Schools, hobby shops and parents want a wooden construction kit that shows children of eight and over how hydraulics work. It builds four table-top machines: a scissor lift, a cherry picker, a platform lifter and an excavator. Water-filled syringes move them, pushed by thumb. All four must stand built at the same time, so that several children can work side by side.

The kit is built at a kitchen table with wood glue and bare hands. The builder should not have to drill or cut. The machines stand loose on the table, indoors, and get splashed now and then. They must not fall over with their rated load at any position they can reach. Loads sit at the middle of the deck, platform or tray, or in the claw. The platforms must stay level while they rise.

| Target or limit | Value |
|---|---|
| Volume | 20,000 kits a year |
| Payload, scissor lift | 250 g |
| Payload, cherry picker and platform lifter | 50 g each |
| Payload, excavator | 20 g |
| Scissor lift, rise of deck | at least 80 mm |
| Cherry picker, rise of platform | at least 130 mm |
| Cherry picker, turn by hand | at least 15° each way |
| Platform lifter | picks up from the table, to at least 120 mm |
| Excavator | boom and stick worked separately; reach at least 150 mm beyond its base |
| Thumb push | at most 30 N |
| Base of each machine, for packing | at most 220 × 100 mm |
| Whole set, built and filled | at most 750 g |
| Safety | EN 71-1, no exposed sharp points |
| Factory cost | at most €12 a kit |

# The design

**What a thumb can give**

Five movements need power: one each on the scissor lift, picker and lifter, and two on the excavator. Each gets its own closed circuit of a ram, a hose and a control syringe. There are no valves.

With equal syringes the force passes 1 to 1 and so does the travel. A ram of twice the area would double the force but halve the travel, and the scissor lift needs the travel. Equal syringes also mean one bought type, ten to a kit.

I take a 6 ml syringe of 12.7 mm bore, 127 mm². A 30 N push makes 30 / 127 = 0.24 MPa, or 2.4 bar. A 9 mm bore would need 4.7 bar on push-on hoses, and would halve the pull. That pull comes only from the outside air: 127 mm² × 0.1 MPa = 13 N. I expect the two pistons to rub with 4 to 10 N. I design for 15 N at the ram from an ordinary 20 N push, and 24 N from a hard one; at the full 10 N of friction these fall to 10 and 20 N. Each circuit moves 52.5 mm × 127 mm² = 6.7 ml; the stick's moves 49 mm.

**Getting 80 mm of lift from a 52 mm stroke**

The scissor legs are 195 mm between end holes and rise from 19.5° to 54°. The deck gains 195 × (sin 54° − sin 19.5°) = 93 mm. Crossed at mid-length, the legs would use up the stroke at about 48° and lift 79 mm, just short of the target. Crossing them 75 mm from the lower holes fits the stroke.

At the bottom the deck rises 3.85 mm for each millimetre of ram, so 250 g needs 2.45 × 3.85 = 9.4 N. Deck and legs add about 3 N. A two-stage scissor on a shorter base would double the ratio and need 19 N for the payload alone, more than an ordinary push gives.

The outer legs hinge on base and deck. The inner legs slide on the base, and the deck rests on their upper ends. It stays within about 0.5° of level. The barrel passes through a block and bears on it with its flange. A dowel above the thumb pad keeps pad and sliding feet down.

**Keeping loose machines on their feet**

On the other three machines the limit is tipping, not thrust. The lifter's tray hangs up to 104 mm beyond the base. Payload and tray make (50 + 18) × 104 = 7,070 g mm. A base of 180 × 90 × 6 mm in birch plywood at 0.68 g/cm³ weighs 66 g and gives back 66 × 90 = 5,940 g mm. Uprights, foot and ram supply the rest. I estimate that the lifter would tip on it at 53 g.

The 3 g to spare are too few for a tray that swings, so the lifter's and excavator's bases run on 30 mm to the rear and are 210 mm long: 11 g more on each, 195 mm from the front edge, adds 11 × 195 / 104 = 21 g at the tray, and the lifter tips at 74 g. Pine at 0.5 g/cm³ would take 20 g off that base and about 21 g off that payload, which is back at 53 g, so pine fails. Plywood of 9 mm would add 140 g over the four bases and break the 750 g limit.

**A platform that stays level and a post that stops turning**

A single arm would tilt the picker's platform through the whole 47.5° of lift. Two parallel arms, 27.5 mm apart, keep it level. The lifter's tray hangs on strings from one beam, which saves a second beam and its plates but lets the tray swing.

The picker's payload sits 256 mm from the post. Turned sideways, the loaded machine tips at about 24°. The post therefore turns on a 5 mm steel pin with a 2 mm cross pin in a slot 6 mm wide, which stops it at 20°. Pivot holes in this machine have 0.2 mm of play, where other pivots have 0.4 mm, because the play adds up at the platform. The platform is set 2° nose up to take up the sag.

**Rams that can rock**

| Lever | Range | Shortest ram lever | Torque at 15 N |
|---|---|---|---|
| Picker arms | −39 to 8.5° | 52 mm | 0.78 N m |
| Lifter beam | −9.5 to 36.5° | 50 mm | 0.75 N m |
| Boom | −1 to 56.5° | 35 mm | 0.53 N m |
| Stick | 104° in all | 13.4 mm | 0.20 N m |

The picker needs about 0.17 N m: payload and platform, 0.76 N × 0.195 m, plus the arms. The lifter needs (0.49 + 0.18) × 0.195 + 0.01 = 0.14 N m. The boom needs about 0.12 N m: the payload's 0.20 N × 0.267 m, plus boom, stick, claw and the stick's ram. The stick needs about 0.03 N m; it is raised by a pull, which is weaker: 13 N less 5 N for the ram's own piston leaves 8 N × 13.4 mm = 0.11 N m. Even at 10 N of thrust, two thirds of the torques above, all have ample force.

A moulded trunnion for each ram would need tooling. Instead the hose runs through a bought screw eye, and the syringe's 9.6 mm collar bears on the 6 mm ring. The ram can rock about 24° each way. Ties or soft sleeves behind the eyes hold the rams when they pull. The pads are tied to the levers; the stick's plunger turns on a 1.6 mm wire through both tails.

A stalled boom under 24 N at its longest lever, 65 mm, presses 8 N at the tip. That bends it with 8 × 126 = 1,010 N mm at the lower eye, or about 7.6 MPa, which is low for clear pine that breaks at about 80 MPa.

**One strip, one dowel, few set-ups**

The cost aim rules out shaped arms routed from board. Legs, arms, posts and feet are crosscut from planed 10 mm pine strip and drilled in jigs. Strips that swing in a fork are 9.5 mm thick, for 0.25 mm of play a side; those that stand in a housing are 11 mm deep. The two blocks come from a 20 × 27 mm batten. The lifter and excavator have bases, uprights and feet of the same design.

Plywood panels are sawn, with housings routed 1 mm deep where holders, blocks and the picker's foot must line up. Head and front plates, platform and tray are routed to outline. Wooden pins are 5 mm maple dowel, sawn and tumbled. Soft rings cut from tube hold most of them, so few pivots need glue.

Syringes, hose, screw eyes, ties and string are bought. The supplier pierces the five ram plungers, so the builder needs no drill. The swivel pin is headed from wire, knurled, cross-drilled and zinc plated; the works fix it in the post, then slide on the foot and set the cross pin.

**Hoses and building order**

The hoses are soft PVC, 3 mm bore and 4.5 mm outside, stretched over the nozzles. A slot in the lifter's and excavator's feet lets the hose turn back between the uprights. The stick's hose is tied to the boom near its pivot.

Each machine starts from its base. On the scissor lift the ram goes through its block before the other block and the legs are set on, and the guide rod and deck follow. The other machines get each ram before the arm it moves. The control syringes are filled and bled last. For service, the ringed pins push out once a ring is off, except the three glued into the scissor legs.

**Check against the brief**

| Target | Verdict |
|---|---|
| 250 g on scissor lift | Thrust met by calculation: 9.4 + 3 N at the ram and up to 10 N of friction ask for a push of 22.4 N, or about 24 N with the rubbing of feet and pivots, under 30 N; at full height the load is still 9 mm inside the base |
| 50 g on picker | Estimated to tip at about 65 g; to be tested |
| 50 g on lifter | Estimated to tip at 74 g; to be tested |
| 20 g on excavator | Estimated to tip at 38 g at full reach; to be tested |
| Scissor rise 80 mm | Met, 93 mm |
| Picker rise 130 mm | Met, 151 mm |
| Turn 15° | Met, 20° |
| Lifter 120 mm from table | Met, tray underside at 137 mm |
| Excavator, boom and stick separate, reach 150 mm | Met, two circuits; the claw's tip reaches about 175 mm when raised, but only 154 mm close to the table |
| Level platforms | Scissor within about 0.5°; picker set 2° nose up, its sag under load to be measured; the tray levels itself but swings |
| Push 30 N | Estimated 18 to 24 N for the loaded scissor lift; to be tested |
| Base 220 × 100 mm | Met, 200 × 75, 180 × 90 and twice 210 × 90 mm |
| 750 g | Estimated 672 g; to be weighed |
| No drilling or cutting, bare hands | No drill or saw needed; hoses and ties must come cut to length, which is still to be specified; folding the stick's 1.6 mm wire by hand is to be tested |
| All four built at once | Met, they share no part |
| Splashes | Bare wood, which may need a varnish; to be tested. The stick's black annealed wire can rust and must be changed for galvanised |
| EN 71-1 | Not met yet, and to be tested; screw points end inside the wood and the stick's wire ends are folded over, but one of these turns up again and the cut ends of the twist ties are exposed. Every cut wire end must be covered, and the covers' hold against a child's pull is to be tested |
| €12 | Not costed, so parts and working time have to be priced before release; served by common strip, one syringe type and no moulds |
| 20,000 kits a year | Sawing, jig drilling and routing suit it; output to be confirmed |

The weak spots stay open. About 120 g on the overhanging end of the raised scissor deck tips it; the deck needs a mark that keeps loads at its middle. A loaded scissor lift sinks when the thumb lets go, because piston friction is the only brake; it needs a clamp on its hose. Neither is in the model yet. The picker's swivel is narrow, and I estimate that its stop bears only 4.4 N at the platform. A child who holds the base can push harder and turn the loaded machine until it falls, so swivel pin, cross pin and slot have to be sized anew for a hand's push, which may ask for a thicker post.

Open points, not yet in the model that follows:

- Wire ends and swivel stop: both hold up the release of the kit. For the wire ends, a cover has to be found that fits between the moving pads and levers.
- Deck mark, hose clamp, galvanised wire for the stick, and cut lengths of hoses and ties: all are still to be added.

design.py (build123d, millimetres) builds the pieces and their assembly, and ends with product, the parts list, where each made piece names the folder of its shop programs. Its other words: bodies: what moves as one, the first standing still; joins: how the copies of a body hold; joints: a tree, each at 0 in the pose drawn; stops: copies that meet at the end of a range; loops: pins that close a linkage; couples: gears, screws, belts and cables; followers: pushed along until they touch; cables: drawn only; order: each copy with the way it comes from, and how far; show: about six seconds of the product at work; carries: the load of its use; yearly: how many are made in a year; spec: the ratings, loads, sizes and flows of such a product; drives: what moves each axis; tools: tool points with their payload. Part 1 of 2:

FILE: design.py
"""Four water-hydraulic machines of a wooden kit: scissor lift, cherry picker, platform lifter and excavator."""
import math

from build123d import *


# ---- Stock and fits
STRIP = 10  # planed square strip
LINK_T = 9.5  # strips that swing in a fork, 0.25 of play a side
EASE = 0.5  # radius on the long edges of strips
BOARD = 6  # solid board of platform and tray; birch plywood of the bases, 0.68 g/cm3 or more, whose weight keeps the machines standing
PLATE = 3  # plywood of the deck and the side plates
DOWEL = 5
DOWEL_CHAMFER = 0.3  # as the tumbler leaves a sawn end
FIXED_HOLE = 5.1  # a dowel is glued in it, or pushed in and held by its rings
RUN_HOLE = 5.4
CLOSE_HOLE = 5.2  # the picker's pivots and swivel, whose play adds up at the platform
HOLE_MOUTH = 5.9  # lead-in of every dowel hole
PILOT = 1.5  # for screw eyes
PILOT_DEPTH, FOOT_PILOT_DEPTH = 7.5, 11.5
END = 5  # hole centre to the end of a strip
LINK = 195  # between the end holes of legs, arms, beam and boom
RING_D, RING_BORE, RING_L = 7, 4, 4  # retaining rings of soft tube; drawn as cut, though a dowel swells them to 7.6
SIDE_PLAY = 0.3  # beside each ring and outer leg
AXLE_L, CROSS_ROD_L, GUIDE_ROD_L = 115, 75, 140
SHORT_PIN_L, PIVOT_PIN_L, CLAW_PIN_L = 30, 40, 52
PEG_L = 16
PEG_HOLE = 10.5  # depth
HOUSING, HOUSING_PLAY = 1, 0.1  # depth and play a side of the seats that line up holders, blocks and the picker's foot
RELIEF_D, RELIEF_IN = 3, 1  # clears the corners of a housing

# ---- 6 ml syringe, along x from where its hose lies in a screw eye; its scale is 47.4 long, and the plunger meets the bead at 53.3
COLLAR_X, COLLAR_D, COLLAR_BORE, COLLAR_DEPTH = 2.7, 9.6, 7, 6.5  # bears on the eye; its unused thread is left out
NOZZLE_D, NOZZLE_BORE, NOZZLE_PROUD, TAPER, TAPER_L = 4, 2.2, 2.1, 0.06, 7.5  # male Luer lock, ISO 80369-7
NOZZLE_TIP = COLLAR_X - NOZZLE_PROUD
NOSE_X, NOSE_CONE, NOSE_WALL = 12.5, 1.5, 1  # the bore begins at NOSE_X
BORE, BARREL_D, BARREL_L = 12.7, 14.5, 63
BEAD_D, BEAD_L = 12.1, 1.5  # keeps the plunger in
FLANGE_W, FLANGE_H, FLANGE_TIP, FLANGE_FLAT, FLANGE_T, FLANGE_R = 28, 16.5, 11, 8, 1.6, 3
GRIP_Y, GRIP_W, GRIP_L, GRIP_DEPTH = (9.5, 11, 12.5), 0.7, 8, 0.3  # finger grips under the wings
MOUTH_X = NOSE_X + BARREL_L
TICKS, TICKS_PER_ML, TICK_W, TICK_DEPTH, TICK_ARC, LONG_TICK_ARC = 30, 5, 0.4, 0.15, 50, 75
TICK_PITCH = 1000 / TICKS_PER_ML / (math.pi * BORE ** 2 / 4)
SEAL_L, SEAL_LIP, SEAL_WAIST = 7, 1.5, 11.7  # both lips are drawn as the bore squeezes them
BUTTON_D, BUTTON_STEM, BUTTON_X, BUTTON_T = 8.5, 6, 2.5, 2  # carries the seal
DISC_D, DISC_T = 12.4, 1.2
PLUNGER_L = 76  # from the seal's front lip to the back of the pad
RIB_W, RIB_T, NECK_W, NECK_L, NECK_RAMP = 11.6, 1.2, 9, 8, 18
PAD_D, PAD_T = 16.5, 1.5
PAD_HOLE, PAD_HOLE_R, NECK_HOLE_X = 1.5, 3, 3.5
SHUT_L = NOSE_X + PLUNGER_L
FULL, STICK_FILL = 52.5, 49  # length of the water in a circuit's two barrels; the stick's runs out before its claw meets the boom
HOSE_D, HOSE_BORE, CUFF_RAMP = 4.5, 3, 2  # the hose begins to swell so far before the nozzle
CUFF_GRIP = 0.1  # the stretched hose is drawn so much tighter than the nozzle; as sold it is 1 to 1.45 tighter
SLEEVED, WIRED = ("picker", "stick"), ("lifter", "boom")  # a sleeve or a tie on the hose keeps the ram from leaving its eye
SLEEVE_D, SLEEVE_BORE, SLEEVE_L, SLEEVE_X = 7, 3, 8, -5.8  # grips the hose with 16 N or more; drawn as cut, though the hose swells it to 7.5
NOZZLE_TIE_X, TIE_BITE = -2.9, 0.15
SHORT_END, LONG_END = -4, -10.5
WIRE, WIRE_BEND, TIGHT_BEND = 1.2, 0.9, 0.7  # twist ties, each one wire; drawn as closed turns with a twisted tail
SKIN = WIRE / 2 + 0.05  # a tie's centre line stands so far off what it is wound on
LONG_TWIST, SHORT_TWIST, TWIST_PITCH = 10, 6, 6
TAIL_WIRE, TAIL_BEND, TAIL_FOLD, TAIL_CURL = 1.6, 1.2, 5, 4  # pivot of the stick's ram: 160 MPa at 15 N, and it bears 38 N
STRING, KNOT = 1.2, 3.6

# ---- Screw eyes 2.5 x 12 and 2.5 x 16, eye 6; the hose, 5.2 across on the nozzle's tip, swings 24 degrees each way in the eye
EYE_WIRE, EYE_BORE, EYE_L, EYE_THREAD, EYE_TIP, EYE_POINT, EYE_PITCH = 2.5, 6, 12, 0.7, 4, 0.3, 1.12  # EYE_THREAD: the share of the length
FOOT_EYE_L = 16
EYE_R = (EYE_BORE + EYE_WIRE) / 2
EYE_NECK = EYE_WIRE / 2 + EYE_R  # from the ring's centre to the straight shank
EYE_OUT = 10  # the ring's centre stands so far off the wood
HOOK_R = (EYE_WIRE + WIRE) / 2 + 0.2  # of a tie round the ring's wire
PAD_PIVOT = (EYE_WIRE / 2 + 0.1, PAD_HOLE_R + HOOK_R)  # ring's wire, from the back of the pad

# ---- Scissor lift; x runs from the fixed feet toward the ram
SCISSOR_BASE_L, SCISSOR_BASE_W = 200, 75
DECK_L, DECK_W = 265, 78
HOLDER_L = 27
CROSSING = 75  # from the lower hole of a leg
LEG_ANGLE = 46.5
INNER_Y = 26
OUTER_Y = DECK_W / 2 + SIDE_PLAY + STRIP / 2
BLOCK_L, BLOCK_W = 20, 40
BLOCK_H = 26
GUIDE_BLOCK_X, CYLINDER_BLOCK_X = 61, 173
BLOCK_PEG_Y = 14
SLIDER_Z = BOARD + 7.1  # the inner legs stand on their corners
RAM_HOLE = 15
RAM_H = SLIDER_Z - BOARD + DOWEL / 2 + SKIN  # above the base: the tie comes out of the thumb pad just over the sliding rod
SHOE_PLAY = 0.5  # the pad's rim runs under the guide rod, and so holds the sliding feet down
GUIDE_H = RAM_H + PAD_D / 2 + SHOE_PLAY + DOWEL / 2

# ---- Cherry picker; x runs toward the platform
BASE_L, BASE_W = 180, 90
FOOT_L = 42
POST_X, POST_L = 48, 110
SWIVEL_DEPTH = 14.5  # of the upright steel pin on which the post turns, and which carries the hand's torque to the stop
SWIVEL_KNURL = 14  # straight knurl on its upper end, flush with the shank; the works set it in the post with epoxy, clocked in a jig
STOP_D, STOP_L, STOP_PLAY = 2, 12, 0.2  # ISO 2338 pin across the swivel pin, under the foot: it keeps the post in and ends its turn
STOP_HOLE, STOP_SLOT_W, STOP_SLOT_L = 2.1, 6, 17  # the works set that pin with epoxy too, once the foot is on
SWIVEL = 20  # each way, until that pin meets the sides of its slot; the loaded picker would tip at 24
HEAD_Z, ARM_PITCH, HEAD_FIX = 167.5, 27.5, 48.5  # top pivot; between the arms; down to the upper fixing pin
ARM_ANGLE = -39
HEAD_OUTLINE = [(-10.5, 11, 4), (-10.5, -83, 8), (10, -83, 9), (14.5, -46, 60), (26, -13, 35), (13, 11, 14)]  # x, z, radius
FRONT_OUTLINE = [(-11.5, 23, 3), (-11.5, -22, 3), (22, -23.5, 12), (22, 21, 16)]
BEARER_L, BEARER_X, BEARER_PEG = 85, 9, 7
BEARER_RISE = 2  # degrees nose up, which the play of swivel and pivots takes back
PLATFORM, PLATFORM_X, CORNER_R = 75, 23.5, 5
ARM_EYE, SPARE_HOLE = 64, 82
POST_EYE_Z, POST_EYE_ANGLE = 38, 50  # the ram swings parallel to the arms, not askew
PICKER_RAM_Y = -STRIP / 2 - EYE_OUT
NECK_PIVOT = (-10, 6)  # ring's wire, from the back of the pad

# ---- Platform lifter and excavator
BASE_REAR = 30  # these two bases run on so far behind x = 0; without it the lifter would tip at 53 g
UPRIGHT_X, UPRIGHT_L, UPRIGHT_HOLE = 89, 114, 104
FOOT_X = 79
SLOT_W, SLOT_L = 6, 20.5  # lets the hose turn back between the uprights
FOOT_EYE = (98, 22)  # centre of the ring on which the ram stands
FOOT_EYE_SLANT = 35
BEAM_ANGLE, BEAM_EYE = 13, 85
HANGER_L, STRING_Y, HANGER_HOLE = 94, 43, 1.6
TRAY_L, TRAY_W, TRAY_DROP, TRAY_HOLE, STRING_X = 63, 98, 83, 2, 26
BOOM_ANGLE, BOOM_EYE, BOOM_TOP_EYE, HOSE_TIE_X = 56, 69, 80, 16
STICK_ANGLE, STICK_REACH, TAIL, TAIL_HOLE = -42.5, 88, 27, 1.7
REBATE_L, REBATE_T = 14, 3.5  # room for the thumb pad inside the tails
TINE_ANGLE, TINE_L, TINE_TAPER, TINE_TIP = -120, 66, 37, 1

# ---- Where things stand on the table: x, y, heading
SCISSOR = Location((-194.5, 29, 0), 41)
PICKER = Location((-41.5, 26.5, 0), -55)
LIFTER = Location((19, 99, 0), -42)
DIGGER = Location((89, 186, 0), -39.5)
# The loose control syringes
CONTROLS = {"scissor": (-3, 299, 143), "picker": (-106, -70, -58), "lifter": (30, 178, 75), "boom": (128, 250, 68), "stick": (160, 405, 101)}


def sin(angle):
    return math.sin(math.radians(angle))


def cos(angle):
    return math.cos(math.radians(angle))


def swung(x, z, angle=0, y=0):
    """A place in a machine's upright plane, its x raised by the angle."""
    return Pos(x, y, z) * Rot(0, -angle, 0)


def ram(eye, pin, pivot):
    """The place of a barrel whose hose lies in eye and whose plunger is tied at pin, and how far the plunger is out."""
    run = pin.position - eye.position
    span = math.hypot(run.X, run.Z)
    angle = math.degrees(math.atan2(run.Z, run.X) - math.asin(pivot[1] / span))
    return swung(eye.position.X, eye.position.Z, angle, eye.position.Y), math.sqrt(span ** 2 - pivot[1] ** 2) - pivot[0] - SHUT_L


# ---- Places within each machine
ACROSS = Rot(90, 0, 0)  # lays a dowel or plate across the machine
ROLL = Rot(90, 0, 0)  # turns a syringe a quarter about its own axis
SIDES = (-1, 1)  # near, far
OUTER_FACE, INNER_FACE, PLATE_FACE, FORK_FACE = OUTER_Y + STRIP / 2, INNER_Y + STRIP / 2, STRIP / 2 + PLATE, 1.5 * STRIP

OUTER_LEG = swung(HOLDER_L / 2, BOARD + STRIP / 2, LEG_ANGLE)
CROSS = (OUTER_LEG * Pos(CROSSING, 0, 0)).position
INNER_ANGLE = math.degrees(math.asin((CROSS.Z - SLIDER_Z) / CROSSING))
SLIDER_X = CROSS.X + CROSSING * cos(INNER_ANGLE)
INNER_LEG = swung(SLIDER_X, SLIDER_Z, 180 - INNER_ANGLE)
DECK_PIN = (OUTER_LEG * Pos(LINK, 0, 0)).position
DECK_REST = (INNER_LEG * Pos(LINK + END, 0, -STRIP / 2)).position - DECK_PIN  # the corner on which the deck lies
DECK_TILT = math.degrees(math.asin(STRIP / 2 / DECK_REST.length) - math.atan2(DECK_REST.Z, -DECK_REST.X))
DECK = swung(DECK_PIN.X, DECK_PIN.Z, DECK_TILT)
SCISSOR_RAM = swung(CYLINDER_BLOCK_X + MOUTH_X - FLANGE_T, BOARD + RAM_H, 180)
SCISSOR_OUT = SCISSOR_RAM.position.X - SLIDER_X - DOWEL / 2 - SHUT_L

POST = Pos(POST_X, 0, BOARD + STRIP)
HEAD = Pos(POST_X, 0, HEAD_Z)
HEAD_HOLES = (0, -ARM_PITCH, -HEAD_FIX, -HEAD_FIX - ARM_PITCH)
UPPER_ARM = swung(POST_X, HEAD_Z, ARM_ANGLE)
LOWER_ARM = swung(POST_X, HEAD_Z - ARM_PITCH, ARM_ANGLE)
FRONT = Pos(POST_X + LINK * cos(ARM_ANGLE), 0, HEAD_Z + LINK * sin(ARM_ANGLE) - ARM_PITCH / 2)
BEARER = FRONT * swung(BEARER_X + BEARER_PEG, 0, BEARER_RISE) * Pos(-BEARER_PEG, 0, 0)
PLATFORM_AT = BEARER * Pos(PLATFORM_X - BEARER_X + PLATFORM / 2, 0, STRIP / 2)
SWIVEL_PIN = POST * Pos(0, 0, SWIVEL_DEPTH - SHORT_PIN_L / 2)
STOP_Z = BOARD - HOUSING - STOP_PLAY - STOP_D / 2
PLATE_Y = (STRIP + PLATE) / 2
PICKER_PIN = LOWER_ARM * Pos(ARM_EYE + EYE_R, PICKER_RAM_Y, 0)
PICKER_RAM, PICKER_OUT = ram(Pos(POST_X, PICKER_RAM_Y, POST_EYE_Z), PICKER_PIN, NECK_PIVOT)

PIVOT_Z = BOARD + UPRIGHT_HOLE
UPRIGHT_TOP = Pos(UPRIGHT_X, 0, PIVOT_Z)
FOOT_RING = swung(*FOOT_EYE, 90 - FOOT_EYE_SLANT)
UNDER = -STRIP / 2 - EYE_OUT  # centre of a ring under a beam
LOW_PIVOT = (PAD_PIVOT[0], -PAD_PIVOT[1])
BEAM = swung(UPRIGHT_X, PIVOT_Z, BEAM_ANGLE)
HANGER = Pos((BEAM * Pos(LINK, 0, 0)).position)
LIFTER_PIN = BEAM * Pos(BEAM_EYE, 0, UNDER - EYE_R)
LIFTER_RAM, LIFTER_OUT = ram(FOOT_RING, LIFTER_PIN, LOW_PIVOT)

BOOM = swung(UPRIGHT_X, PIVOT_Z, BOOM_ANGLE)
BOOM_PIN = BOOM * Pos(BOOM_EYE, 0, UNDER - EYE_R)
BOOM_RAM, BOOM_OUT = ram(FOOT_RING, BOOM_PIN, LOW_PIVOT)
STICK = Pos((BOOM * Pos(LINK, 0, 0)).position) * swung(0, 0, STICK_ANGLE)
CLAW = Pos((STICK * Pos(STICK_REACH, 0, 0)).position) * swung(0, 0, TINE_ANGLE)
STICK_RING = BOOM * Pos(BOOM_TOP_EYE, 0, -UNDER)
STICK_PIN = STICK * Pos(-TAIL, 0, 0)
STICK_RAM, STICK_OUT = ram(STICK_RING, STICK_PIN, (-NECK_HOLE_X, 0))

# Each circuit: its machine, the ram's place there, and how far its plunger is out
RAMS = {"scissor": (SCISSOR, SCISSOR_RAM, SCISSOR_OUT), "picker": (PICKER, PICKER_RAM, PICKER_OUT), "lifter": (LIFTER, LIFTER_RAM, LIFTER_OUT),
        "boom": (DIGGER, BOOM_RAM, BOOM_OUT), "stick": (DIGGER, STICK_RAM, STICK_OUT)}
WATER = {name: STICK_FILL if name == "stick" else FULL for name in RAMS}
CUFF_END = {name: LONG_END if name in SLEEVED else SHORT_END for name in RAMS}
BARREL_AT = {name: machine * place for name, (machine, place, out) in RAMS.items()}
PISTON_AT = {name: machine * place * Pos(NOSE_X + out, 0, 0) for name, (machine, place, out) in RAMS.items()}
PAD_AT = {name: place * Pos(PLUNGER_L, 0, 0) for name, place in PISTON_AT.items()}
LYING = math.degrees(math.atan2((FLANGE_H - BARREL_D) / 2, BARREL_L))  # on its nose and the edge of its flange
CONTROL_AT = {name: Location((x, y, 0), heading) * swung(0, BARREL_D / 2 - (NOSE_X - NOSE_WALL) * sin(LYING), LYING) for name, (x, y, heading) in CONTROLS.items()}
CONTROL_PISTON_AT = {name: CONTROL_AT[name] * Pos(NOSE_X + WATER[name] - RAMS[name][2], 0, 0) for name in RAMS}

FROM_END = (Align.MIN, Align.CENTER, Align.MIN)


# ---- Features that several pieces share
def strip(start, end, thick=STRIP):
    """A planed strip along x, with eased edges."""
    with BuildPart() as bar:
        with BuildSketch(Plane.YZ.offset(start)):
            RectangleRounded(thick, STRIP, EASE)
        extrude(amount=end - start)
    return bar.part


def housed_strip(length):
    """A short strip about its cross hole, deeper by what stands in a housing."""
    with BuildPart() as bar:
        with BuildSketch(Plane.YZ):
            with Locations((0, -HOUSING / 2)):
                RectangleRounded(STRIP, STRIP + HOUSING, EASE)
        extrude(amount=length / 2, both=True)
    return bar.part


def seat(x, y, length, width):
    """The sides x0, y0, x1, y1 of the housing for a part that is centred on x, y."""
    a, b = length / 2 + HOUSING_PLAY, width / 2 + HOUSING_PLAY
    return x - a, y - b, x + a, y + b


def corner_seats(end, toward, width):
    """The housings for two holders in the corners at one end of a board; they run out through its edges."""
    xs = sorted((end - toward * RELIEF_D, end + toward * HOLDER_L))
    return [(xs[0], min(ys), xs[1], max(ys)) for ys in [(s * (width / 2 - STRIP), s * (width / 2 + RELIEF_D)) for s in SIDES]]


def reliefs(x0, y0, x1, y1):
    return [(x, y) for x in (x0 + RELIEF_IN, x1 - RELIEF_IN) for y in (y0 + RELIEF_IN, y1 - RELIEF_IN)]


def housings(seats, floor):
    """What the router takes away for them, from the level floor upward."""
    with BuildPart(mode=Mode.PRIVATE) as cut:
        with BuildSketch(Plane.XY.offset(floor)):
            for x0, y0, x1, y1 in seats:
                with Locations((x0, y0)):
                    Rectangle(x1 - x0, y1 - y0, align=Align.MIN)
                with Locations(*reliefs(x0, y0, x1, y1)):
                    Circle(RELIEF_D / 2)
        extrude(amount=HOUSING)
    return cut.part


def bore(at, along, d, depth, through=True, mouth=HOLE_MOUTH):
    """What a drill takes away from the point at: the hole, its lead-in at each open end, and the drill's point in a blind one."""
    r, lead = d / 2, max(mouth - d, 0) / 2
    top = [(r + lead, 0), (r, lead)] if lead else [(r, 0)]
    bottom = [(x, depth - z) for x, z in top[::-1]] + [(0, depth)] if through else [(r, depth), (0, depth + 0.3 * d)]
    with BuildPart(mode=Mode.PRIVATE) as cut:
        with BuildSketch(Plane.XZ):
            Polygon((0, 0), *top, *bottom, align=None)
        revolve(axis=Axis.Z)
    return cut.part.moved(Plane(at, z_dir=along).location)


def cross_hole(x, d, thick=STRIP, mouth=HOLE_MOUTH):
    return bore((x, -thick / 2, 0), (0, 1, 0), d, thick, mouth=mouth)


def pilot(at, along):
    return bore(at, along, PILOT, PILOT_DEPTH, through=False, mouth=0)


def link(holes, thick=STRIP):
    """A long strip with its cross holes, given as (x, diameter)."""
    with BuildPart() as bar:
        add(strip(-END, LINK + END, thick))
        add([cross_hole(x, d, thick) for x, d in holes], mode=Mode.SUBTRACT)
    return bar.part


def rounded_outline(corners):
    """A face through corners (x, y, radius)."""
    with BuildSketch(mode=Mode.PRIVATE) as outline:
        Polygon(*[c[:2] for c in corners], align=None)
        for x, y, radius in corners:
            fillet(outline.vertices().sort_by_distance((x, y, 0))[0], radius)
    return outline.sketch


def dowel(length):
    with BuildPart() as rod:
        Cylinder(DOWEL / 2, length)
        chamfer(rod.edges().filter_by(GeomType.CIRCLE), DOWEL_CHAMFER)
    return rod.part


def wire(points, radius, d=WIRE, close=True):
    """Wire or cord through the points, bent to the radius at each."""
    with BuildPart(mode=Mode.PRIVATE) as run:
        with BuildLine() as path:
            FilletPolyline(*points, radius=radius, close=close)
        line = path.wire()
        with BuildSketch(Plane(line @ 0, z_dir=line % 0)):
            Circle(d / 2)
        sweep(path=line)
    return run.part


def twist(at, along, length):
    """The two ends of a tie, twisted together."""
    with BuildSketch(mode=Mode.PRIVATE) as pair:
        SlotOverall(1.8 * WIRE, 0.9 * WIRE)
    turned = Solid.extrude_linear_with_rotation(pair.face(), (0, 0, 0), (0, 0, length), 360 * length / TWIST_PITCH)
    return turned.moved(Plane(at, z_dir=along).location)


# ---- Dowels and rings
def make_axle():
    return dowel(AXLE_L)


def make_cross_rod():
    return dowel(CROSS_ROD_L)


def make_guide_rod():
    return dowel(GUIDE_ROD_L)


def make_short_pin():
    return dowel(SHORT_PIN_L)


def make_swivel_pin():
    with BuildPart() as pin:
        add(dowel(SHORT_PIN_L))
        with Locations(Location((0, 0, STOP_Z - SWIVEL_PIN.position.Z), (90, 0, 0))):
            Cylinder(STOP_HOLE / 2, 2 * DOWEL, mode=Mode.SUBTRACT)
    return pin.part


def make_pivot_pin():
    return dowel(PIVOT_PIN_L)


def make_claw_pin():
    return dowel(CLAW_PIN_L)


def make_peg():
    return dowel(PEG_L)


def make_hanger():
    with BuildPart() as hanger:
        add(dowel(HANGER_L))
        with Locations(*[Location((0, 0, s * STRING_Y), (0, 90, 0)) for s in SIDES]):
            Cylinder(HANGER_HOLE / 2, 2 * DOWEL, mode=Mode.SUBTRACT)
    return hanger.part


def cut_tube(d, inside, length):
    with BuildPart() as ring:
        with BuildSketch():
            Circle(d / 2)
            Circle(inside / 2, mode=Mode.SUBTRACT)
        extrude(amount=length / 2, both=True)
    return ring.part


def make_retaining_ring():
    return cut_tube(RING_D, RING_BORE, RING_L)


def make_hose_sleeve():
    return cut_tube(SLEEVE_D, SLEEVE_BORE, SLEEVE_L)


# ---- Scissor lift
BLOCK_PEGS = [(CYLINDER_BLOCK_X + BLOCK_L / 2, s * BLOCK_PEG_Y) for s in SIDES]
SCISSOR_SEATS = corner_seats(0, 1, SCISSOR_BASE_W) + [seat(x + BLOCK_L / 2, 0, BLOCK_L, BLOCK_W) for x in (GUIDE_BLOCK_X, CYLINDER_BLOCK_X)]
DECK_SEATS = corner_seats(DECK_L, -1, DECK_W)
OUTER_LEG_HOLES = [(0, RUN_HOLE), (CROSSING, FIXED_HOLE), (LINK, RUN_HOLE)]
INNER_LEG_HOLES = [(0, FIXED_HOLE), (CROSSING, RUN_HOLE), (LINK, FIXED_HOLE)]


def make_scissor_base():
    with BuildPart() as base:
        Box(SCISSOR_BASE_L, SCISSOR_BASE_W, BOARD, align=FROM_END)
        add(housings(SCISSOR_SEATS, BOARD - HOUSING), mode=Mode.SUBTRACT)
        add([bore((x, y, BOARD - HOUSING), (0, 0, -1), FIXED_HOLE, BOARD - HOUSING) for x, y in BLOCK_PEGS], mode=Mode.SUBTRACT)
    return base.part


def make_deck():
    with BuildPart() as deck:
        Box(DECK_L, DECK_W, PLATE, align=FROM_END)
        add(housings(DECK_SEATS, 0), mode=Mode.SUBTRACT)
    return deck.part


def make_holder():
    with BuildPart() as holder:
        add(housed_strip(HOLDER_L))
        add(cross_hole(0, FIXED_HOLE), mode=Mode.SUBTRACT)
    return holder.part


def make_outer_leg():
    return link(OUTER_LEG_HOLES)


def make_inner_leg():
    return link(INNER_LEG_HOLES)


def make_guide_block():
    with BuildPart() as block:
        with Locations((0, 0, -HOUSING)):
            Box(BLOCK_L, BLOCK_W, BLOCK_H + HOUSING, align=FROM_END)
        fillet(block.edges().filter_by(Axis.Y), EASE)
        add(bore((0, 0, GUIDE_H), (1, 0, 0), FIXED_HOLE, BLOCK_L), mode=Mode.SUBTRACT)
    return block.part


def make_cylinder_block():
    with BuildPart() as block:
        add(make_guide_block())
        add(bore((0, 0, RAM_H), (1, 0, 0), RAM_HOLE, BLOCK_L), mode=Mode.SUBTRACT)
        add([bore((BLOCK_L / 2, s * BLOCK_PEG_Y, -HOUSING), (0, 0, 1), FIXED_HOLE, PEG_HOLE + HOUSING, through=False) for s in SIDES], mode=Mode.SUBTRACT)
    return block.part


# ---- Cherry picker
POST_HOLES = [HEAD_Z + z - POST.position.Z for z in HEAD_HOLES[2:]]
POST_PILOT = POST_EYE_Z - POST.position.Z
FRONT_HOLES = [(0, ARM_PITCH / 2), (0, -ARM_PITCH / 2), (BEARER_X + BEARER_PEG, 0)]
ARM_HOLES = [(0, CLOSE_HOLE), (LINK, CLOSE_HOLE)]
FOOT_SEAT = seat(POST_X, 0, STRIP, FOOT_L)
STOP_FLOOR = STOP_Z - STOP_D / 2 - STOP_PLAY


def make_picker_base():
    with BuildPart() as base:
        Box(BASE_L, BASE_W, BOARD, align=FROM_END)
        add(housings([FOOT_SEAT], BOARD - HOUSING), mode=Mode.SUBTRACT)
        with BuildSketch(Plane.XY.offset(STOP_FLOOR)):
            with Locations((POST_X, 0)):
                SlotOverall(STOP_SLOT_L, STOP_SLOT_W, rotation=90)
        extrude(amount=BOARD, mode=Mode.SUBTRACT)
        add(bore((POST_X, 0, STOP_FLOOR), (0, 0, -1), CLOSE_HOLE, STOP_FLOOR, mouth=0), mode=Mode.SUBTRACT)
    return base.part


def make_picker_foot():
    with BuildPart() as foot:
        add(housed_strip(FOOT_L))
        add(bore((0, 0, STRIP / 2), (0, 0, -1), CLOSE_HOLE, STRIP + HOUSING), mode=Mode.SUBTRACT)
    return foot.part


def make_post():
    with BuildPart() as post:
        add(strip(0, POST_L))
        add([cross_hole(x, FIXED_HOLE) for x in POST_HOLES], mode=Mode.SUBTRACT)
        add(bore((0, 0, 0), (1, 0, 0), FIXED_HOLE, SWIVEL_DEPTH, through=False), mode=Mode.SUBTRACT)
        add(pilot((POST_PILOT, -STRIP / 2, 0), (0, 1, 0)), mode=Mode.SUBTRACT)
    return post.part


def side_plate(corners, holes):
    with BuildPart() as plate:
        extrude(rounded_outline(corners), amount=PLATE / 2, both=True)
        add([bore((x, y, PLATE / 2), (0, 0, -1), FIXED_HOLE, PLATE) for x, y in holes], mode=Mode.SUBTRACT)
    return plate.part


def make_head_plate():
    return side_plate(HEAD_OUTLINE, [(0, z) for z in HEAD_HOLES])


def make_front_plate():
    return side_plate(FRONT_OUTLINE, FRONT_HOLES)


def make_upper_arm():
    return link(ARM_HOLES, LINK_T)


def make_lower_arm():
    with BuildPart() as arm:
        add(link(ARM_HOLES, LINK_T))
        add([pilot((x, -LINK_T / 2, 0), (0, 1, 0)) for x in (ARM_EYE, SPARE_HOLE)], mode=Mode.SUBTRACT)
    return arm.part


def make_bearer():
    with BuildPart() as bearer:
        add(strip(0, BEARER_L))
        add(cross_hole(BEARER_PEG, FIXED_HOLE), mode=Mode.SUBTRACT)
    return bearer.part


def make_platform():
    with BuildPart() as platform:
        with BuildSketch():
            RectangleRounded(PLATFORM, PLATFORM, CORNER_R)
        extrude(amount=BOARD)
    return platform.part


# ---- Platform lifter and excavator
BEAM_HOLES = [(0, RUN_HOLE), (LINK, RUN_HOLE)]
UPRIGHT_PEGS = [(UPRIGHT_X, s * STRIP) for s in SIDES]
FOOT_EYE_RUN = (FOOT_EYE[1] - BOARD - STRIP) / sin(FOOT_EYE_SLANT)  # from the ring to the wood
FOOT_PILOT_X = FOOT_EYE[0] + FOOT_EYE_RUN * cos(FOOT_EYE_SLANT) - FOOT_X
FOOT_PILOT_WAY = Vector(cos(FOOT_EYE_SLANT), 0, -sin(FOOT_EYE_SLANT))
TRAY_HOLES = [(a * STRING_X, b * STRING_Y) for a in SIDES for b in SIDES]
TINE_OUTLINE = [(-END, -STRIP / 2), (TINE_L - END, -STRIP / 2), (TINE_L - END, TINE_TIP - STRIP / 2), (TINE_L - END - TINE_TAPER, STRIP / 2), (-END, STRIP / 2)]


def make_machine_base():
    with BuildPart() as base:
        with Locations((-BASE_REAR, 0, 0)):
            Box(BASE_REAR + BASE_L, BASE_W, BOARD, align=FROM_END)
        add([bore((x, y, BOARD), (0, 0, -1), FIXED_HOLE, BOARD) for x, y in UPRIGHT_PEGS], mode=Mode.SUBTRACT)
    return base.part


def make_upright():
    with BuildPart() as upright:
        add(strip(0, UPRIGHT_L))
        add(cross_hole(UPRIGHT_HOLE, FIXED_HOLE), mode=Mode.SUBTRACT)
        add(bore((0, 0, 0), (1, 0, 0), FIXED_HOLE, PEG_HOLE, through=False), mode=Mode.SUBTRACT)
    return upright.part


def make_slotted_foot():
    with BuildPart() as foot:
        add(strip(0, FOOT_L))
        with BuildSketch():
            SlotOverall(2 * SLOT_L, SLOT_W)
        extrude(amount=STRIP, both=True, mode=Mode.SUBTRACT)
        entry = Vector(FOOT_PILOT_X, 0, STRIP / 2)
        add(bore(entry - 2 * FOOT_PILOT_WAY, FOOT_PILOT_WAY, PILOT, FOOT_PILOT_DEPTH + 2, through=False, mouth=0), mode=Mode.SUBTRACT)
    return foot.part


def make_beam():
    with BuildPart() as beam:
        add(link(BEAM_HOLES, LINK_T))
        add(pilot((BEAM_EYE, 0, -STRIP / 2), (0, 0, 1)), mode=Mode.SUBTRACT)
    return beam.part


def make_tray():
    with BuildPart() as tray:
        with BuildSketch():
            RectangleRounded(TRAY_L, TRAY_W, CORNER_R)
            with Locations(*TRAY_HOLES):
                Circle(TRAY_HOLE / 2, mode=Mode.SUBTRACT)
        extrude(amount=BOARD)
    return tray.part


def make_boom():
    with BuildPart() as boom:
        add(link(BEAM_HOLES, LINK_T))
        add(pilot((BOOM_EYE, 0, -STRIP / 2), (0, 0, 1)), mode=Mode.SUBTRACT)
        add(pilot((BOOM_TOP_EYE, 0, STRIP / 2), (0, 0, -1)), mode=Mode.SUBTRACT)
    return boom.part


def make_stick():
    with BuildPart() as stick:
        add(strip(-TAIL - END, STICK_REACH + END))
        add([cross_hole(x, FIXED_HOLE) for x in (0, STICK_REACH)], mode=Mode.SUBTRACT)
        add(cross_hole(-TAIL, TAIL_HOLE, mouth=0), mode=Mode.SUBTRACT)
        with Locations((-TAIL - END, STRIP / 2, 0)):
            Box(REBATE_L, REBATE_T, STRIP, align=(Align.MIN, Align.MAX, Align.CENTER), mode=Mode.SUBTRACT)
    return stick.part


def make_tine():
    with BuildPart() as tine:
        with BuildSketch():
            Polygon(*TINE_OUTLINE, align=None)
        extrude(amount=STRIP / 2, both=True)
        add(bore((0, 0, STRIP / 2), (0, 0, -1), FIXED_HOLE, STRIP), mode=Mode.SUBTRACT)
    return tine.part


# ---- Bought: syringes, hose, screw eyes, stop pin, ties and string
def make_barrel():
    outer, inner, floor = BARREL_D / 2, BORE / 2, COLLAR_X + COLLAR_DEPTH
    top = [(FLANGE_W / 2, FLANGE_TIP / 2), (FLANGE_FLAT / 2, FLANGE_H / 2), (-FLANGE_FLAT / 2, FLANGE_H / 2), (-FLANGE_W / 2, FLANGE_TIP / 2)]
    with BuildPart() as barrel:
        with BuildSketch(Plane.YZ.offset(MOUTH_X)) as flange:
            Polygon(*top, *[(-y, -z) for y, z in top], align=None)
            fillet(flange.vertices(), FLANGE_R)
            Circle((inner + outer) / 2, mode=Mode.SUBTRACT)
        extrude(amount=-FLANGE_T)
        with BuildSketch(Plane.YZ.offset(MOUTH_X - FLANGE_T)):
            with Locations(*[(s * y, 0) for s in SIDES for y in GRIP_Y]):
                Rectangle(GRIP_W, GRIP_L)
        extrude(amount=GRIP_DEPTH, mode=Mode.SUBTRACT)
        with BuildSketch():
            Polygon((NOZZLE_TIP, NOZZLE_BORE / 2), (NOSE_X - NOSE_CONE, NOZZLE_BORE / 2), (NOSE_X, inner),
                    (MOUTH_X - BEAD_L, inner), (MOUTH_X - BEAD_L, BEAD_D / 2), (MOUTH_X, inner), (MOUTH_X, outer), (NOSE_X - NOSE_WALL, outer),
                    (floor + NOSE_WALL, COLLAR_D / 2), (COLLAR_X, COLLAR_D / 2), (COLLAR_X, COLLAR_BORE / 2), (floor, COLLAR_BORE / 2),
                    (floor, (NOZZLE_D + TAPER * (floor - NOZZLE_TIP)) / 2), (NOZZLE_TIP, NOZZLE_D / 2), align=None)
        revolve(axis=Axis.X)
        for step, arc in ((1, TICK_ARC), (TICKS_PER_ML, LONG_TICK_ARC)):
            with BuildSketch(Plane.XY.rotated((90 - TICK_ARC / 2, 0, 0))):
                with Locations(*[(NOSE_X + k * TICK_PITCH, outer) for k in range(step, TICKS + 1, step)]):
                    Rectangle(TICK_W, 2 * TICK_DEPTH)
            revolve(axis=Axis.X, revolution_arc=arc, mode=Mode.SUBTRACT)
    return barrel.part


def make_piston():
    lip, waist = BORE / 2, SEAL_WAIST / 2
    with BuildPart() as piston:
        with BuildSketch():
            Polygon((-NOSE_CONE, 0), (BUTTON_X, 0), (BUTTON_X, BUTTON_D / 2), (BUTTON_X + BUTTON_T, BUTTON_D / 2), (BUTTON_X + BUTTON_T, BUTTON_STEM / 2),
                    (SEAL_L, BUTTON_STEM / 2), (SEAL_L, lip), (SEAL_L - SEAL_LIP, lip), (SEAL_L - SEAL_LIP - 0.5, waist), (SEAL_LIP + 0.5, waist),
                    (SEAL_LIP, lip), (0, lip), (-NOSE_CONE, NOZZLE_BORE / 2), align=None)
        revolve(axis=Axis.X)
    return piston.part


def make_plunger():
    root, neck, pad = SEAL_L + DISC_T, PLUNGER_L - NECK_L, PLUNGER_L - PAD_T
    with BuildPart() as plunger:
        with BuildSketch():
            Polygon((BUTTON_X, 0), (root, 0), (root, DISC_D / 2), (SEAL_L, DISC_D / 2), (SEAL_L, BUTTON_STEM / 2), (BUTTON_X + BUTTON_T, BUTTON_STEM / 2),
                    (BUTTON_X + BUTTON_T, BUTTON_D / 2), (BUTTON_X, BUTTON_D / 2), align=None)
            with Locations((pad, 0)):
                Rectangle(PAD_T, PAD_D / 2, align=(Align.MIN, Align.MIN))
        revolve(axis=Axis.X)
        half = [(root, RIB_W / 2), (neck - NECK_RAMP, RIB_W / 2), (neck, NECK_W / 2), (pad, NECK_W / 2)]
        for lean in (45, -45):
            with BuildSketch(Plane.XY.rotated((lean, 0, 0))):
                Polygon(*[(x, -y) for x, y in half], *half[::-1], align=None)
            extrude(amount=RIB_T / 2, both=True)
    return plunger.part


def make_ram_plunger():
    with BuildPart() as plunger:
        add(make_plunger())
        add(bore((PLUNGER_L, 0, PAD_HOLE_R), (-1, 0, 0), PAD_HOLE, PAD_T, mouth=0), mode=Mode.SUBTRACT)
    return plunger.part


def make_stick_plunger():
    with BuildPart() as plunger:
        add(make_plunger())
        add(cross_hole(PLUNGER_L - NECK_HOLE_X, TAIL_HOLE, NECK_W, mouth=0), mode=Mode.SUBTRACT)
    return plunger.part


def hose_end(end):
    """The end of a hose, stretched over a nozzle inside its collar."""
    inside = [(end, HOSE_BORE), (NOZZLE_TIP - CUFF_RAMP, HOSE_BORE), (NOZZLE_TIP, NOZZLE_D), (NOZZLE_TIP + TAPER_L, NOZZLE_D + TAPER * TAPER_L)]
    outside = [(x, math.sqrt(d ** 2 + HOSE_D ** 2 - HOSE_BORE ** 2)) for x, d in inside]  # the wall keeps its volume
    with BuildPart() as cuff:
        with BuildSketch():
            Polygon(*[(x, max(d - CUFF_GRIP, HOSE_BORE) / 2) for x, d in inside], *[(x, d / 2) for x, d in outside[::-1]], align=None)
        revolve(axis=Axis.X)
    return cuff.part


def make_blue_hose_end():
    return hose_end(SHORT_END)


def make_picker_hose_end():
    return hose_end(LONG_END)


def make_yellow_hose_end():
    return hose_end(LONG_END)


def ring_height(length):
    """Of a screw eye's ring over the end of its thread."""
    return (1 - EYE_THREAD) * length + EYE_NECK


def screw_eye(length):
    """The thread runs down from the origin, and the ring stands over it in the xz plane."""
    gap, foot = math.degrees(math.asin(0.8 * EYE_WIRE / EYE_R)), ring_height(length) - EYE_R
    point, down = EYE_TIP - EYE_THREAD * length, (Align.CENTER, Align.CENTER, Align.MAX)
    with BuildPart() as eye:
        with Locations((0, 0, foot)):
            Cylinder(EYE_WIRE / 2, foot - point, align=down)
            Sphere(EYE_WIRE / 2)
        with Locations((0, 0, point)):
            Cone(EYE_POINT / 2, EYE_WIRE / 2, EYE_TIP, align=down)
        with Locations(Location((0, 0, foot + EYE_R), (90, 0, 0))):
            Torus(EYE_R, EYE_WIRE / 2, major_angle=360 - gap, rotation=(0, 0, -90))
    return eye.part


def make_screw_eye():
    return screw_eye(EYE_L)


def make_hose_eye():
    return screw_eye(EYE_L)


def make_foot_eye():
    return screw_eye(FOOT_EYE_L)


def make_stop_pin():
    with BuildPart() as pin:
        Cylinder(STOP_D / 2, STOP_L, align=(Align.CENTER, Align.CENTER, Align.MIN))
        chamfer(pin.edges().filter_by(GeomType.CIRCLE), STOP_D / 10)
    return pin.part


RIM, UNDER_PAD = PAD_D / 2 + SKIN, -PAD_T - SKIN


def make_pad_tie():
    """Through the thumb pad, round its rim and round the wire of a screw eye."""
    over, beyond = PAD_PIVOT[0] + HOOK_R, PAD_PIVOT[1] + HOOK_R
    with BuildPart() as tie:
        add(wire([(UNDER_PAD, 0, PAD_HOLE_R), (over, 0, PAD_HOLE_R), (over, 0, beyond), (SKIN, 0, beyond), (SKIN, 0, RIM), (UNDER_PAD, 0, RIM)], TIGHT_BEND))
        add(twist(((SKIN + UNDER_PAD) / 2, 0, RIM), (-1, 0, 0.7), LONG_TWIST))
    return tie.part


def make_arm_tie():
    """Through the thumb pad, round its rim, and back to a turn round the wire of the arm's screw eye."""
    x, z = NECK_PIVOT
    with BuildPart() as tie:
        add(wire([(UNDER_PAD, 0, PAD_HOLE_R), (SKIN, 0, PAD_HOLE_R), (SKIN, 0, RIM), (UNDER_PAD, 0, RIM)], TIGHT_BEND))
        with Locations(Location((x, 0, z), (90, 0, 0))):
            Torus(HOOK_R, WIRE / 2)
        add(twist((x + HOOK_R, 0, z), (1, 0, 0), UNDER_PAD - x - HOOK_R))
    return tie.part


def make_rod_tie():
    """Through the thumb pad, round the sliding rod, under the pad's rim, and twisted beside a rib: the eye in which that rod turns."""
    r, y, rib = DOWEL / 2 + SKIN, PAD_HOLE_R, NECK_W / 2 + WIRE / 2
    corner, rim = r / cos(22.5), math.sqrt(RIM ** 2 - (y - WIRE / 2) ** 2)
    eye = [(DOWEL / 2 + corner * cos(a), y, r + corner * sin(a)) for a in (-67.5, -22.5, 22.5, 67.5)]
    with BuildPart() as tie:
        add(wire([(UNDER_PAD, rib, r - WIRE / 2), (UNDER_PAD, y, 0), *eye, (SKIN, y, rim), (UNDER_PAD, y, rim), (UNDER_PAD, rib, r + WIRE / 2)], TIGHT_BEND, close=False))
        add(twist((UNDER_PAD - WIRE / 4, rib - WIRE / 4, r), (-0.5, 1, 0), SHORT_TWIST))
    return tie.part


def make_block_tie():
    """Over both wings of the flange and round the cylinder block."""
    front, back, side = -FLANGE_T - SKIN, BLOCK_L + SKIN, BLOCK_W / 2 + SKIN + 0.1
    over, under = BARREL_D / 2 + WIRE, RIB_W / 2 + WIRE
    arch = [(-over - 2, 0), (-over / 2 - 1, -over), (over / 2 + 1, -over), (over + 2, 0)]
    dip = [(under + 2, 0), (under - 2, -under), (2 - under, -under), (-under - 2, 0)]
    with BuildPart() as tie:
        add(wire([(front, -side, 0), (back, -side, 0), *[(back, y, z) for y, z in arch], (back, side, 0), (front, side, 0), *[(front, y, z) for y, z in dip]], WIRE_BEND))
        add(twist((back - SHORT_TWIST / 2, -side - WIRE / 4, 0), (-0.5, -0.3, -1), SHORT_TWIST))
    return tie.part


def make_tail_tie():
    """Through both tails of the stick and the plunger's neck, as their pivot; each end is folded over its own tail, clear of the thumb pad."""
    side, top = FORK_FACE + TAIL_BEND, STRIP / 2 + TAIL_BEND
    half = [(0, side, 0), (0, side, top), (0, side - TAIL_FOLD, top)]
    with BuildPart() as tie:
        add(wire([(-TAIL_CURL, TAIL_FOLD - side, top + TAIL_CURL), *[(x, -y, z) for x, y, z in half[::-1]], *half], TAIL_BEND, TAIL_WIRE, close=False))
    return tie.part


def make_hose_tie():
    """Round the boom and the stick's hose."""
    side, low, top = LINK_T / 2 + SKIN, STRIP / 2 + SKIN, STRIP / 2 + HOSE_D + SKIN + 0.4
    with BuildPart() as tie:
        add(wire([(0, -side, -low), (0, side, -low), (0, side, low), (0, HOSE_D / 2, top), (0, -HOSE_D / 2, top), (0, -side, low)], WIRE_BEND))
        add(twist((0, 0, top), (0.6, -0.3, 1), SHORT_TWIST))
    return tie.part


def make_nozzle_tie():
    """Twisted tight round a hose behind its screw eye."""
    r = (HOSE_D + WIRE) / 2 - TIE_BITE
    with BuildPart() as tie:
        with Locations(Rot(0, 90, 0)):
            Torus(r, WIRE / 2)
        add(twist((0, -r, 0), (0, -1, 0), SHORT_TWIST))
    return tie.part


def make_string():
    """Through the hanger, down through two corners of the tray, and knotted under it."""
    sag, knot = (STRING - HANGER_HOLE) / 2, -TRAY_DROP - BOARD - math.sqrt(KNOT ** 2 - TRAY_HOLE ** 2) / 2
    half = [(STRING_X, 0, knot), (STRING_X, 0, 0.5 - TRAY_DROP), (DOWEL / 2 + 1, 0, sag)]
    with BuildPart() as string:
        add(wire([(-x, y, z) for x, y, z in half] + half[::-1], 1, STRING, close=False))
        with Locations(*[(s * STRING_X, 0, knot) for s in SIDES]):
            Sphere(KNOT / 2)
    return string.part


# Dowels with a retaining ring at each side: copy, place, body, and the half width of what the rings hold
RINGED = [("Axle-1", SCISSOR * OUTER_LEG, "frame", OUTER_FACE),
          ("Axle-2", SCISSOR * Pos(CROSS), "outer legs", OUTER_FACE),
          ("Axle-3", SCISSOR * DECK, "deck", OUTER_FACE),
          ("Axle-2", SCISSOR * Pos(CROSS), "outer legs", INNER_FACE),
          ("Cross rod-1", SCISSOR * INNER_LEG, "inner legs", INNER_FACE),
          ("Cross rod-2", SCISSOR * INNER_LEG * Pos(LINK, 0, 0), "inner legs", INNER_FACE),
          *[(f"Short pin-{k + 1}", PICKER * HEAD * Pos(0, 0, z), "post", PLATE_FACE) for k, z in enumerate(HEAD_HOLES)],
          *[(f"Short pin-{k + 5}", PICKER * FRONT * Pos(x, 0, z), "platform", PLATE_FACE) for k, (x, z) in enumerate(FRONT_HOLES[:2])],
          ("Pivot pin-1", LIFTER * UPRIGHT_TOP, "frame", FORK_FACE),
          ("Hanger-1", LIFTER * HANGER, "tray", LINK_T / 2),
          ("Pivot pin-2", DIGGER * UPRIGHT_TOP, "frame", FORK_FACE),
          ("Pivot pin-3", DIGGER * STICK, "stick", FORK_FACE)]

if __name__ == "__main__":
    axle, cross_rod, short_pin, pivot_pin, peg, ring = make_axle(), make_cross_rod(), make_short_pin(), make_pivot_pin(), make_peg(), make_retaining_ring()
    holder, outer_leg, inner_leg, head_plate, front_plate = make_holder(), make_outer_leg(), make_inner_leg(), make_head_plate(), make_front_plate()
    machine_base, upright, slotted_foot, stick, tine = make_machine_base(), make_upright(), make_slotted_foot(), make_stick(), make_tine()
    barrel, piston, plunger, ram_plunger = make_barrel(), make_piston(), make_plunger(), make_ram_plunger()
    blue_hose_end, picker_hose_end, yellow_hose_end, sleeve = make_blue_hose_end(), make_picker_hose_end(), make_yellow_hose_end(), make_hose_sleeve()
    eye, hose_eye, foot_eye, pad_tie, nozzle_tie, string = make_screw_eye(), make_hose_eye(), make_foot_eye(), make_pad_tie(), make_nozzle_tie(), make_string()
    UP, OVER = Rot(0, -90, 0), Rot(180, 0, 0)
    BY_RING, BY_FOOT_RING = [Location((0, 0, -ring_height(length)), 90) for length in (EYE_L, FOOT_EYE_L)]  # an eye is placed by its ring, which lies round x
    assembly = Compound(children=[
        SCISSOR * make_scissor_base(),  # Scissor base-1
        *[SCISSOR * Pos(HOLDER_L / 2, s * (SCISSOR_BASE_W - STRIP) / 2, BOARD + STRIP / 2) * holder for s in SIDES],  # Holder
        *[SCISSOR * DECK * Pos(0, s * (DECK_W - STRIP) / 2, 0) * OVER * holder for s in SIDES],  # Holder
        SCISSOR * DECK * Pos(HOLDER_L / 2 - DECK_L, 0, STRIP / 2) * make_deck(),  # Deck-1
        *[SCISSOR * OUTER_LEG * Pos(0, s * OUTER_Y, 0) * outer_leg for s in SIDES],  # Outer leg
        *[SCISSOR * INNER_LEG * Pos(0, s * INNER_Y, 0) * inner_leg for s in SIDES],  # Inner leg
        *[SCISSOR * OUTER_LEG * Pos(x, 0, 0) * ACROSS * axle for x in (0, CROSSING, LINK)],  # Axle
        *[SCISSOR * INNER_LEG * Pos(x, 0, 0) * ACROSS * cross_rod for x in (0, LINK)],  # Cross rod
        SCISSOR * Pos(GUIDE_BLOCK_X, 0, BOARD) * make_guide_block(),  # Guide block-1
        SCISSOR * Pos(CYLINDER_BLOCK_X, 0, BOARD) * make_cylinder_block(),  # Cylinder block-1
        SCISSOR * Pos(CYLINDER_BLOCK_X + BLOCK_L - GUIDE_ROD_L / 2, 0, BOARD + GUIDE_H) * UP * make_guide_rod(),  # Guide rod-1
        *[SCISSOR * Pos(x, y, PEG_L / 2) * peg for x, y in BLOCK_PEGS],  # Peg
        PICKER * make_picker_base(),  # Picker base-1
        PICKER * Pos(POST_X, 0, BOARD + STRIP / 2) * Rot(0, 0, 90) * make_picker_foot(),  # Picker foot-1
        PICKER * POST * UP * make_post(),  # Post-1
        *[PICKER * HEAD * Pos(0, s * PLATE_Y, 0) * ACROSS * head_plate for s in SIDES],  # Head plate
        *[PICKER * HEAD * Pos(0, 0, z) * ACROSS * short_pin for z in HEAD_HOLES],  # Short pin
        PICKER * UPPER_ARM * make_upper_arm(),  # Upper arm-1
        PICKER * LOWER_ARM * make_lower_arm(),  # Lower arm-1
        *[PICKER * FRONT * Pos(0, s * PLATE_Y, 0) * ACROSS * front_plate for s in SIDES],  # Front plate
        *[PICKER * FRONT * Pos(x, 0, z) * ACROSS * short_pin for x, z in FRONT_HOLES[:2]],  # Short pin
        PICKER * SWIVEL_PIN * make_swivel_pin(),  # Swivel pin-1
        PICKER * Pos(POST_X, STOP_L / 2, STOP_Z) * ACROSS * make_stop_pin(),  # Stop pin-1
        PICKER * BEARER * make_bearer(),  # Bearer-1
        PICKER * FRONT * Pos(BEARER_X + BEARER_PEG, 0, 0) * ACROSS * peg,  # Peg-3
        PICKER * PLATFORM_AT * make_platform(),  # Platform-1
        *[machine * machine_base for machine in (LIFTER, DIGGER)],  # Machine base
        *[machine * Pos(x, y, PEG_L / 2) * peg for machine in (LIFTER, DIGGER) for x, y in UPRIGHT_PEGS],  # Peg
        *[machine * Pos(x, y, BOARD) * UP * upright for machine in (LIFTER, DIGGER) for x, y in UPRIGHT_PEGS],  # Upright
        *[machine * Pos(FOOT_X, 0, BOARD + STRIP / 2) * slotted_foot for machine in (LIFTER, DIGGER)],  # Slotted foot
        *[machine * UPRIGHT_TOP * ACROSS * pivot_pin for machine in (LIFTER, DIGGER)],  # Pivot pin
        LIFTER * BEAM * make_beam(),  # Beam-1
        LIFTER * HANGER * ACROSS * make_hanger(),  # Hanger-1
        LIFTER * HANGER * Pos(0, 0, -TRAY_DROP - BOARD) * make_tray(),  # Tray-1

        *[LIFTER * HANGER * Pos(0, s * STRING_Y, 0) * string for s in SIDES],  # String
        DIGGER * BOOM * make_boom(),  # Boom-1
        DIGGER * STICK * ACROSS * pivot_pin,  # Pivot pin-3
        *[DIGGER * STICK * side * Pos(0, -STRIP, 0) * stick for side in (Pos(), OVER)],  # Stick
        *[DIGGER * CLAW * Pos(0, k * 2 * STRIP, 0) * ACROSS * tine for k in (-1, 0, 1)],  # Tine
        DIGGER * CLAW * ACROSS * make_claw_pin(),  # Claw pin-1
        *[place * Pos(0, s * (half + SIDE_PLAY + RING_L / 2), 0) * ACROSS * ring for name, place, body, half in RINGED for s in SIDES],  # Retaining ring
        *[BARREL_AT[name] * Pos(SLEEVE_X, 0, 0) * UP * sleeve for name in SLEEVED],  # Hose sleeve
        PICKER * swung(POST_X, POST_EYE_Z, POST_EYE_ANGLE, PICKER_RAM_Y) * ROLL * BY_RING * hose_eye,  # Hose eye-1
        PICKER * LOWER_ARM * Pos(ARM_EYE, PICKER_RAM_Y, 0) * UP * ROLL * BY_RING * eye,  # Screw eye-1
        LIFTER * BEAM * Pos(BEAM_EYE, 0, UNDER) * OVER * BY_RING * eye,  # Screw eye-2
        DIGGER * BOOM * Pos(BOOM_EYE, 0, UNDER) * OVER * BY_RING * eye,  # Screw eye-3
        DIGGER * STICK_RING * BY_RING * hose_eye,  # Hose eye-2
        *[machine * FOOT_RING * BY_FOOT_RING * foot_eye for machine in (LIFTER, DIGGER)],  # Foot eye
        *[BARREL_AT[name] * Rot(roll, 0, 0) * barrel for name, roll in zip(RAMS, (180, 90, 90, 90, 0))],  # Barrel
        *[place * barrel for place in CONTROL_AT.values()],  # Barrel
        *[place * piston for place in (*PISTON_AT.values(), *CONTROL_PISTON_AT.values())],  # Piston
        *[PISTON_AT[name] * Rot(roll, 0, 0) * ram_plunger for name, roll in zip(RAMS, (-90, 0, 180, 180))],  # Ram plunger
        PISTON_AT["stick"] * make_stick_plunger(),  # Stick plunger-1
        *[place * plunger for place in CONTROL_PISTON_AT.values()],  # Plunger
        *[places[name] * blue_hose_end for name in RAMS if name not in SLEEVED for places in (BARREL_AT, CONTROL_AT)],  # Blue hose end
        *[places["picker"] * picker_hose_end for places in (BARREL_AT, CONTROL_AT)],  # Picker hose end
        *[places["stick"] * yellow_hose_end for places in (BARREL_AT, CONTROL_AT)],  # Yellow hose end
        *[BARREL_AT[name] * Pos(NOZZLE_TIE_X, 0, 0) * nozzle_tie for name in WIRED],  # Nozzle tie
        PAD_AT["scissor"] * make_rod_tie(),  # Rod tie-1
        SCISSOR * Pos(CYLINDER_BLOCK_X, 0, BOARD + RAM_H) * make_block_tie(),  # Block tie-1
        PAD_AT["picker"] * make_arm_tie(),  # Arm tie-1
        *[PAD_AT[name] * OVER * pad_tie for name in ("lifter", "boom")],  # Pad tie
        DIGGER * STICK_PIN * make_tail_tie(),  # Tail tie-1
        DIGGER * BOOM * Pos(HOSE_TIE_X, 0, 0) * make_hose_tie(),  # Hose tie-1
    ])


# ---- The product
def at(place, x=0, y=0, z=0):
    return [round(v, 4) for v in (place * Pos(x, y, z)).position]


def way(place, x=0, y=0, z=0):
    return [round(v, 6) for v in ((place * Pos(x, y, z)).position - place.position).normalized()]


def copies(name, *numbers):
    return [f"{name}-{n}" for n in numbers]


def rings_on(*rows):
    return [f"Retaining ring-{2 * row + k}" for row in rows for k in (1, 2)]


def rings_of(body):
    return rings_on(*[row for row, pin in enumerate(RINGED) if pin[2] == body])


def hinge(name, on, moves, machine, place, **more):
    """A pivot across a machine; a positive angle raises what points forward."""
    return {"name": name, "type": "hinge", "on": on, "moves": moves, "at": at(machine * place), "axis": way(machine, y=-1), **more}


def loop(first, second, machine, place):
    return {"between": [first, second], "at": at(machine * place), "axis": way(machine, y=-1)}


def put(names, place=None, travel=0, **towards):
    return {"put": names if isinstance(names, list) else [names], **({"from": way(place, **towards), "travel": travel} if place else {})}


def ringed(machine, *rows, travel=10):
    return [put(rings_on(*rows)[k::2], machine, travel, y=s) for k, s in enumerate(SIDES)]


def tied(name, how="tied"):
    return {"put": [name], "in_place": how}


def made(name, material):
    return {name: {"folder": name.lower().replace(" ", "_"), "material": material, "finish": FINISH[material]}}


def bought_eye(length, plating, finish, grams):
    return {"bought": f"screw eye {EYE_WIRE} x {length}, eye {EYE_BORE}, wood thread, {plating} plated steel", "material": "zinc steel", "finish": finish, "grams": grams,
            "threads": [{"male": True, "d": EYE_WIRE, "pitch": -EYE_PITCH, "from": [0, 0, round(-EYE_THREAD * length, 1)], "to": [0, 0, 0]}]}


FINISH = {"pine": "pine", "maple": "maple", "plywood": "pine", "silicone": "clear", "cold-heading steel C10C": "zinc steel"}
SYRINGE = f"6 ml Luer-lock syringe as water-hydraulic cylinder, bore {BORE}, stroke 53; for rams supplied pierced, pad {PAD_HOLE} or neck {TAIL_HOLE}"
TIE = {"bought": "twist tie, 0.8 steel wire coated to 1.2, cut from 200", "material": "mild steel S235", "finish": "black plastic", "grams": 0.3, "flexible": True}
PLUNGER = {"bought": SYRINGE, "material": "PP", "finish": "#f0f0f0 plastic", "grams": 2.1}
# A hose is one length: its two ends are pieces here, and the run between them stands under cables
HOSE = {"bought": "soft PVC hose 3 x 4.5, its end on the nozzle", "material": "PVC", "grams": 0.1, "flexible": True}
BLUE, YELLOW = "#1478d8 plastic", "#d8cf1a plastic"  # the hoses are clear, and these colours are the dyed water's
PIECES = {}
for names, material in (("Scissor base, Deck, Picker base, Head plate, Front plate, Machine base", "plywood"), ("Platform, Tray", "pine"),
                        ("Holder, Outer leg, Inner leg, Guide block, Cylinder block, Picker foot, Post, Upper arm, Lower arm, Bearer, Upright, Slotted foot, Beam, Boom, Stick, Tine", "pine"),
                        ("Axle, Cross rod, Guide rod, Short pin, Pivot pin, Claw pin, Peg, Hanger", "maple"), ("Swivel pin", "cold-heading steel C10C"),
                        ("Retaining ring, Hose sleeve", "silicone")):
    for name in names.split(", "):
        PIECES |= made(name, material)
PIECES |= {
    "Barrel": {"bought": SYRINGE, "material": "PP", "finish": "clear", "grams": 3},
    "Piston": {"bought": SYRINGE, "material": "rubber", "finish": "black rubber", "grams": 0.8},
    "Plunger": PLUNGER, "Ram plunger": PLUNGER, "Stick plunger": PLUNGER,  # the supplier pierces the rams' five, so that the builder needs no drill
    "Blue hose end": {**HOSE, "finish": BLUE}, "Picker hose end": {**HOSE, "finish": BLUE}, "Yellow hose end": {**HOSE, "finish": YELLOW},
    "Screw eye": bought_eye(EYE_L, "brass", "brass", 1.45), "Hose eye": bought_eye(EYE_L, "zinc", "zinc steel", 1.45),
    "Foot eye": bought_eye(FOOT_EYE_L, "zinc", "zinc steel", 1.59),
    "Stop pin": {"bought": f"ISO2338 {STOP_D}x{STOP_L}"},
    "Tail tie": {**TIE, "bought": f"black annealed tie wire {TAIL_WIRE} x 60", "finish": "blackened steel", "grams": 0.9},
    "String": {"bought": "cotton string 1.2 x 250", "material": "fabric", "finish": "white fabric", "grams": 0.2},
    **{name: TIE for name in ("Rod tie", "Block tie", "Arm tie", "Pad tie", "Hose tie", "Nozzle tie")}}

NUMBER = {name: k + 1 for k, name in enumerate(RAMS)}
RAM_PLUNGER = {name: "Stick plunger-1" if name == "stick" else f"Ram plunger-{n}" for name, n in NUMBER.items()}
RAM_UNIT = {name: [f"Barrel-{n}", f"Piston-{n}", RAM_PLUNGER[name]] for name, n in NUMBER.items()}
CONTROL_UNIT = {name: [f"Barrel-{n + 5}", f"Piston-{n + 5}", f"Plunger-{n}"] for name, n in NUMBER.items()}
HOSE_ENDS = {"scissor": copies("Blue hose end", 1, 2), "picker": copies("Picker hose end", 1, 2), "lifter": copies("Blue hose end", 3, 4),
             "boom": copies("Blue hose end", 5, 6), "stick": copies("Yellow hose end", 1, 2)}
HOSE_STOP = dict(zip(SLEEVED + WIRED, copies("Hose sleeve", 1, 2) + copies("Nozzle tie", 1, 2)))
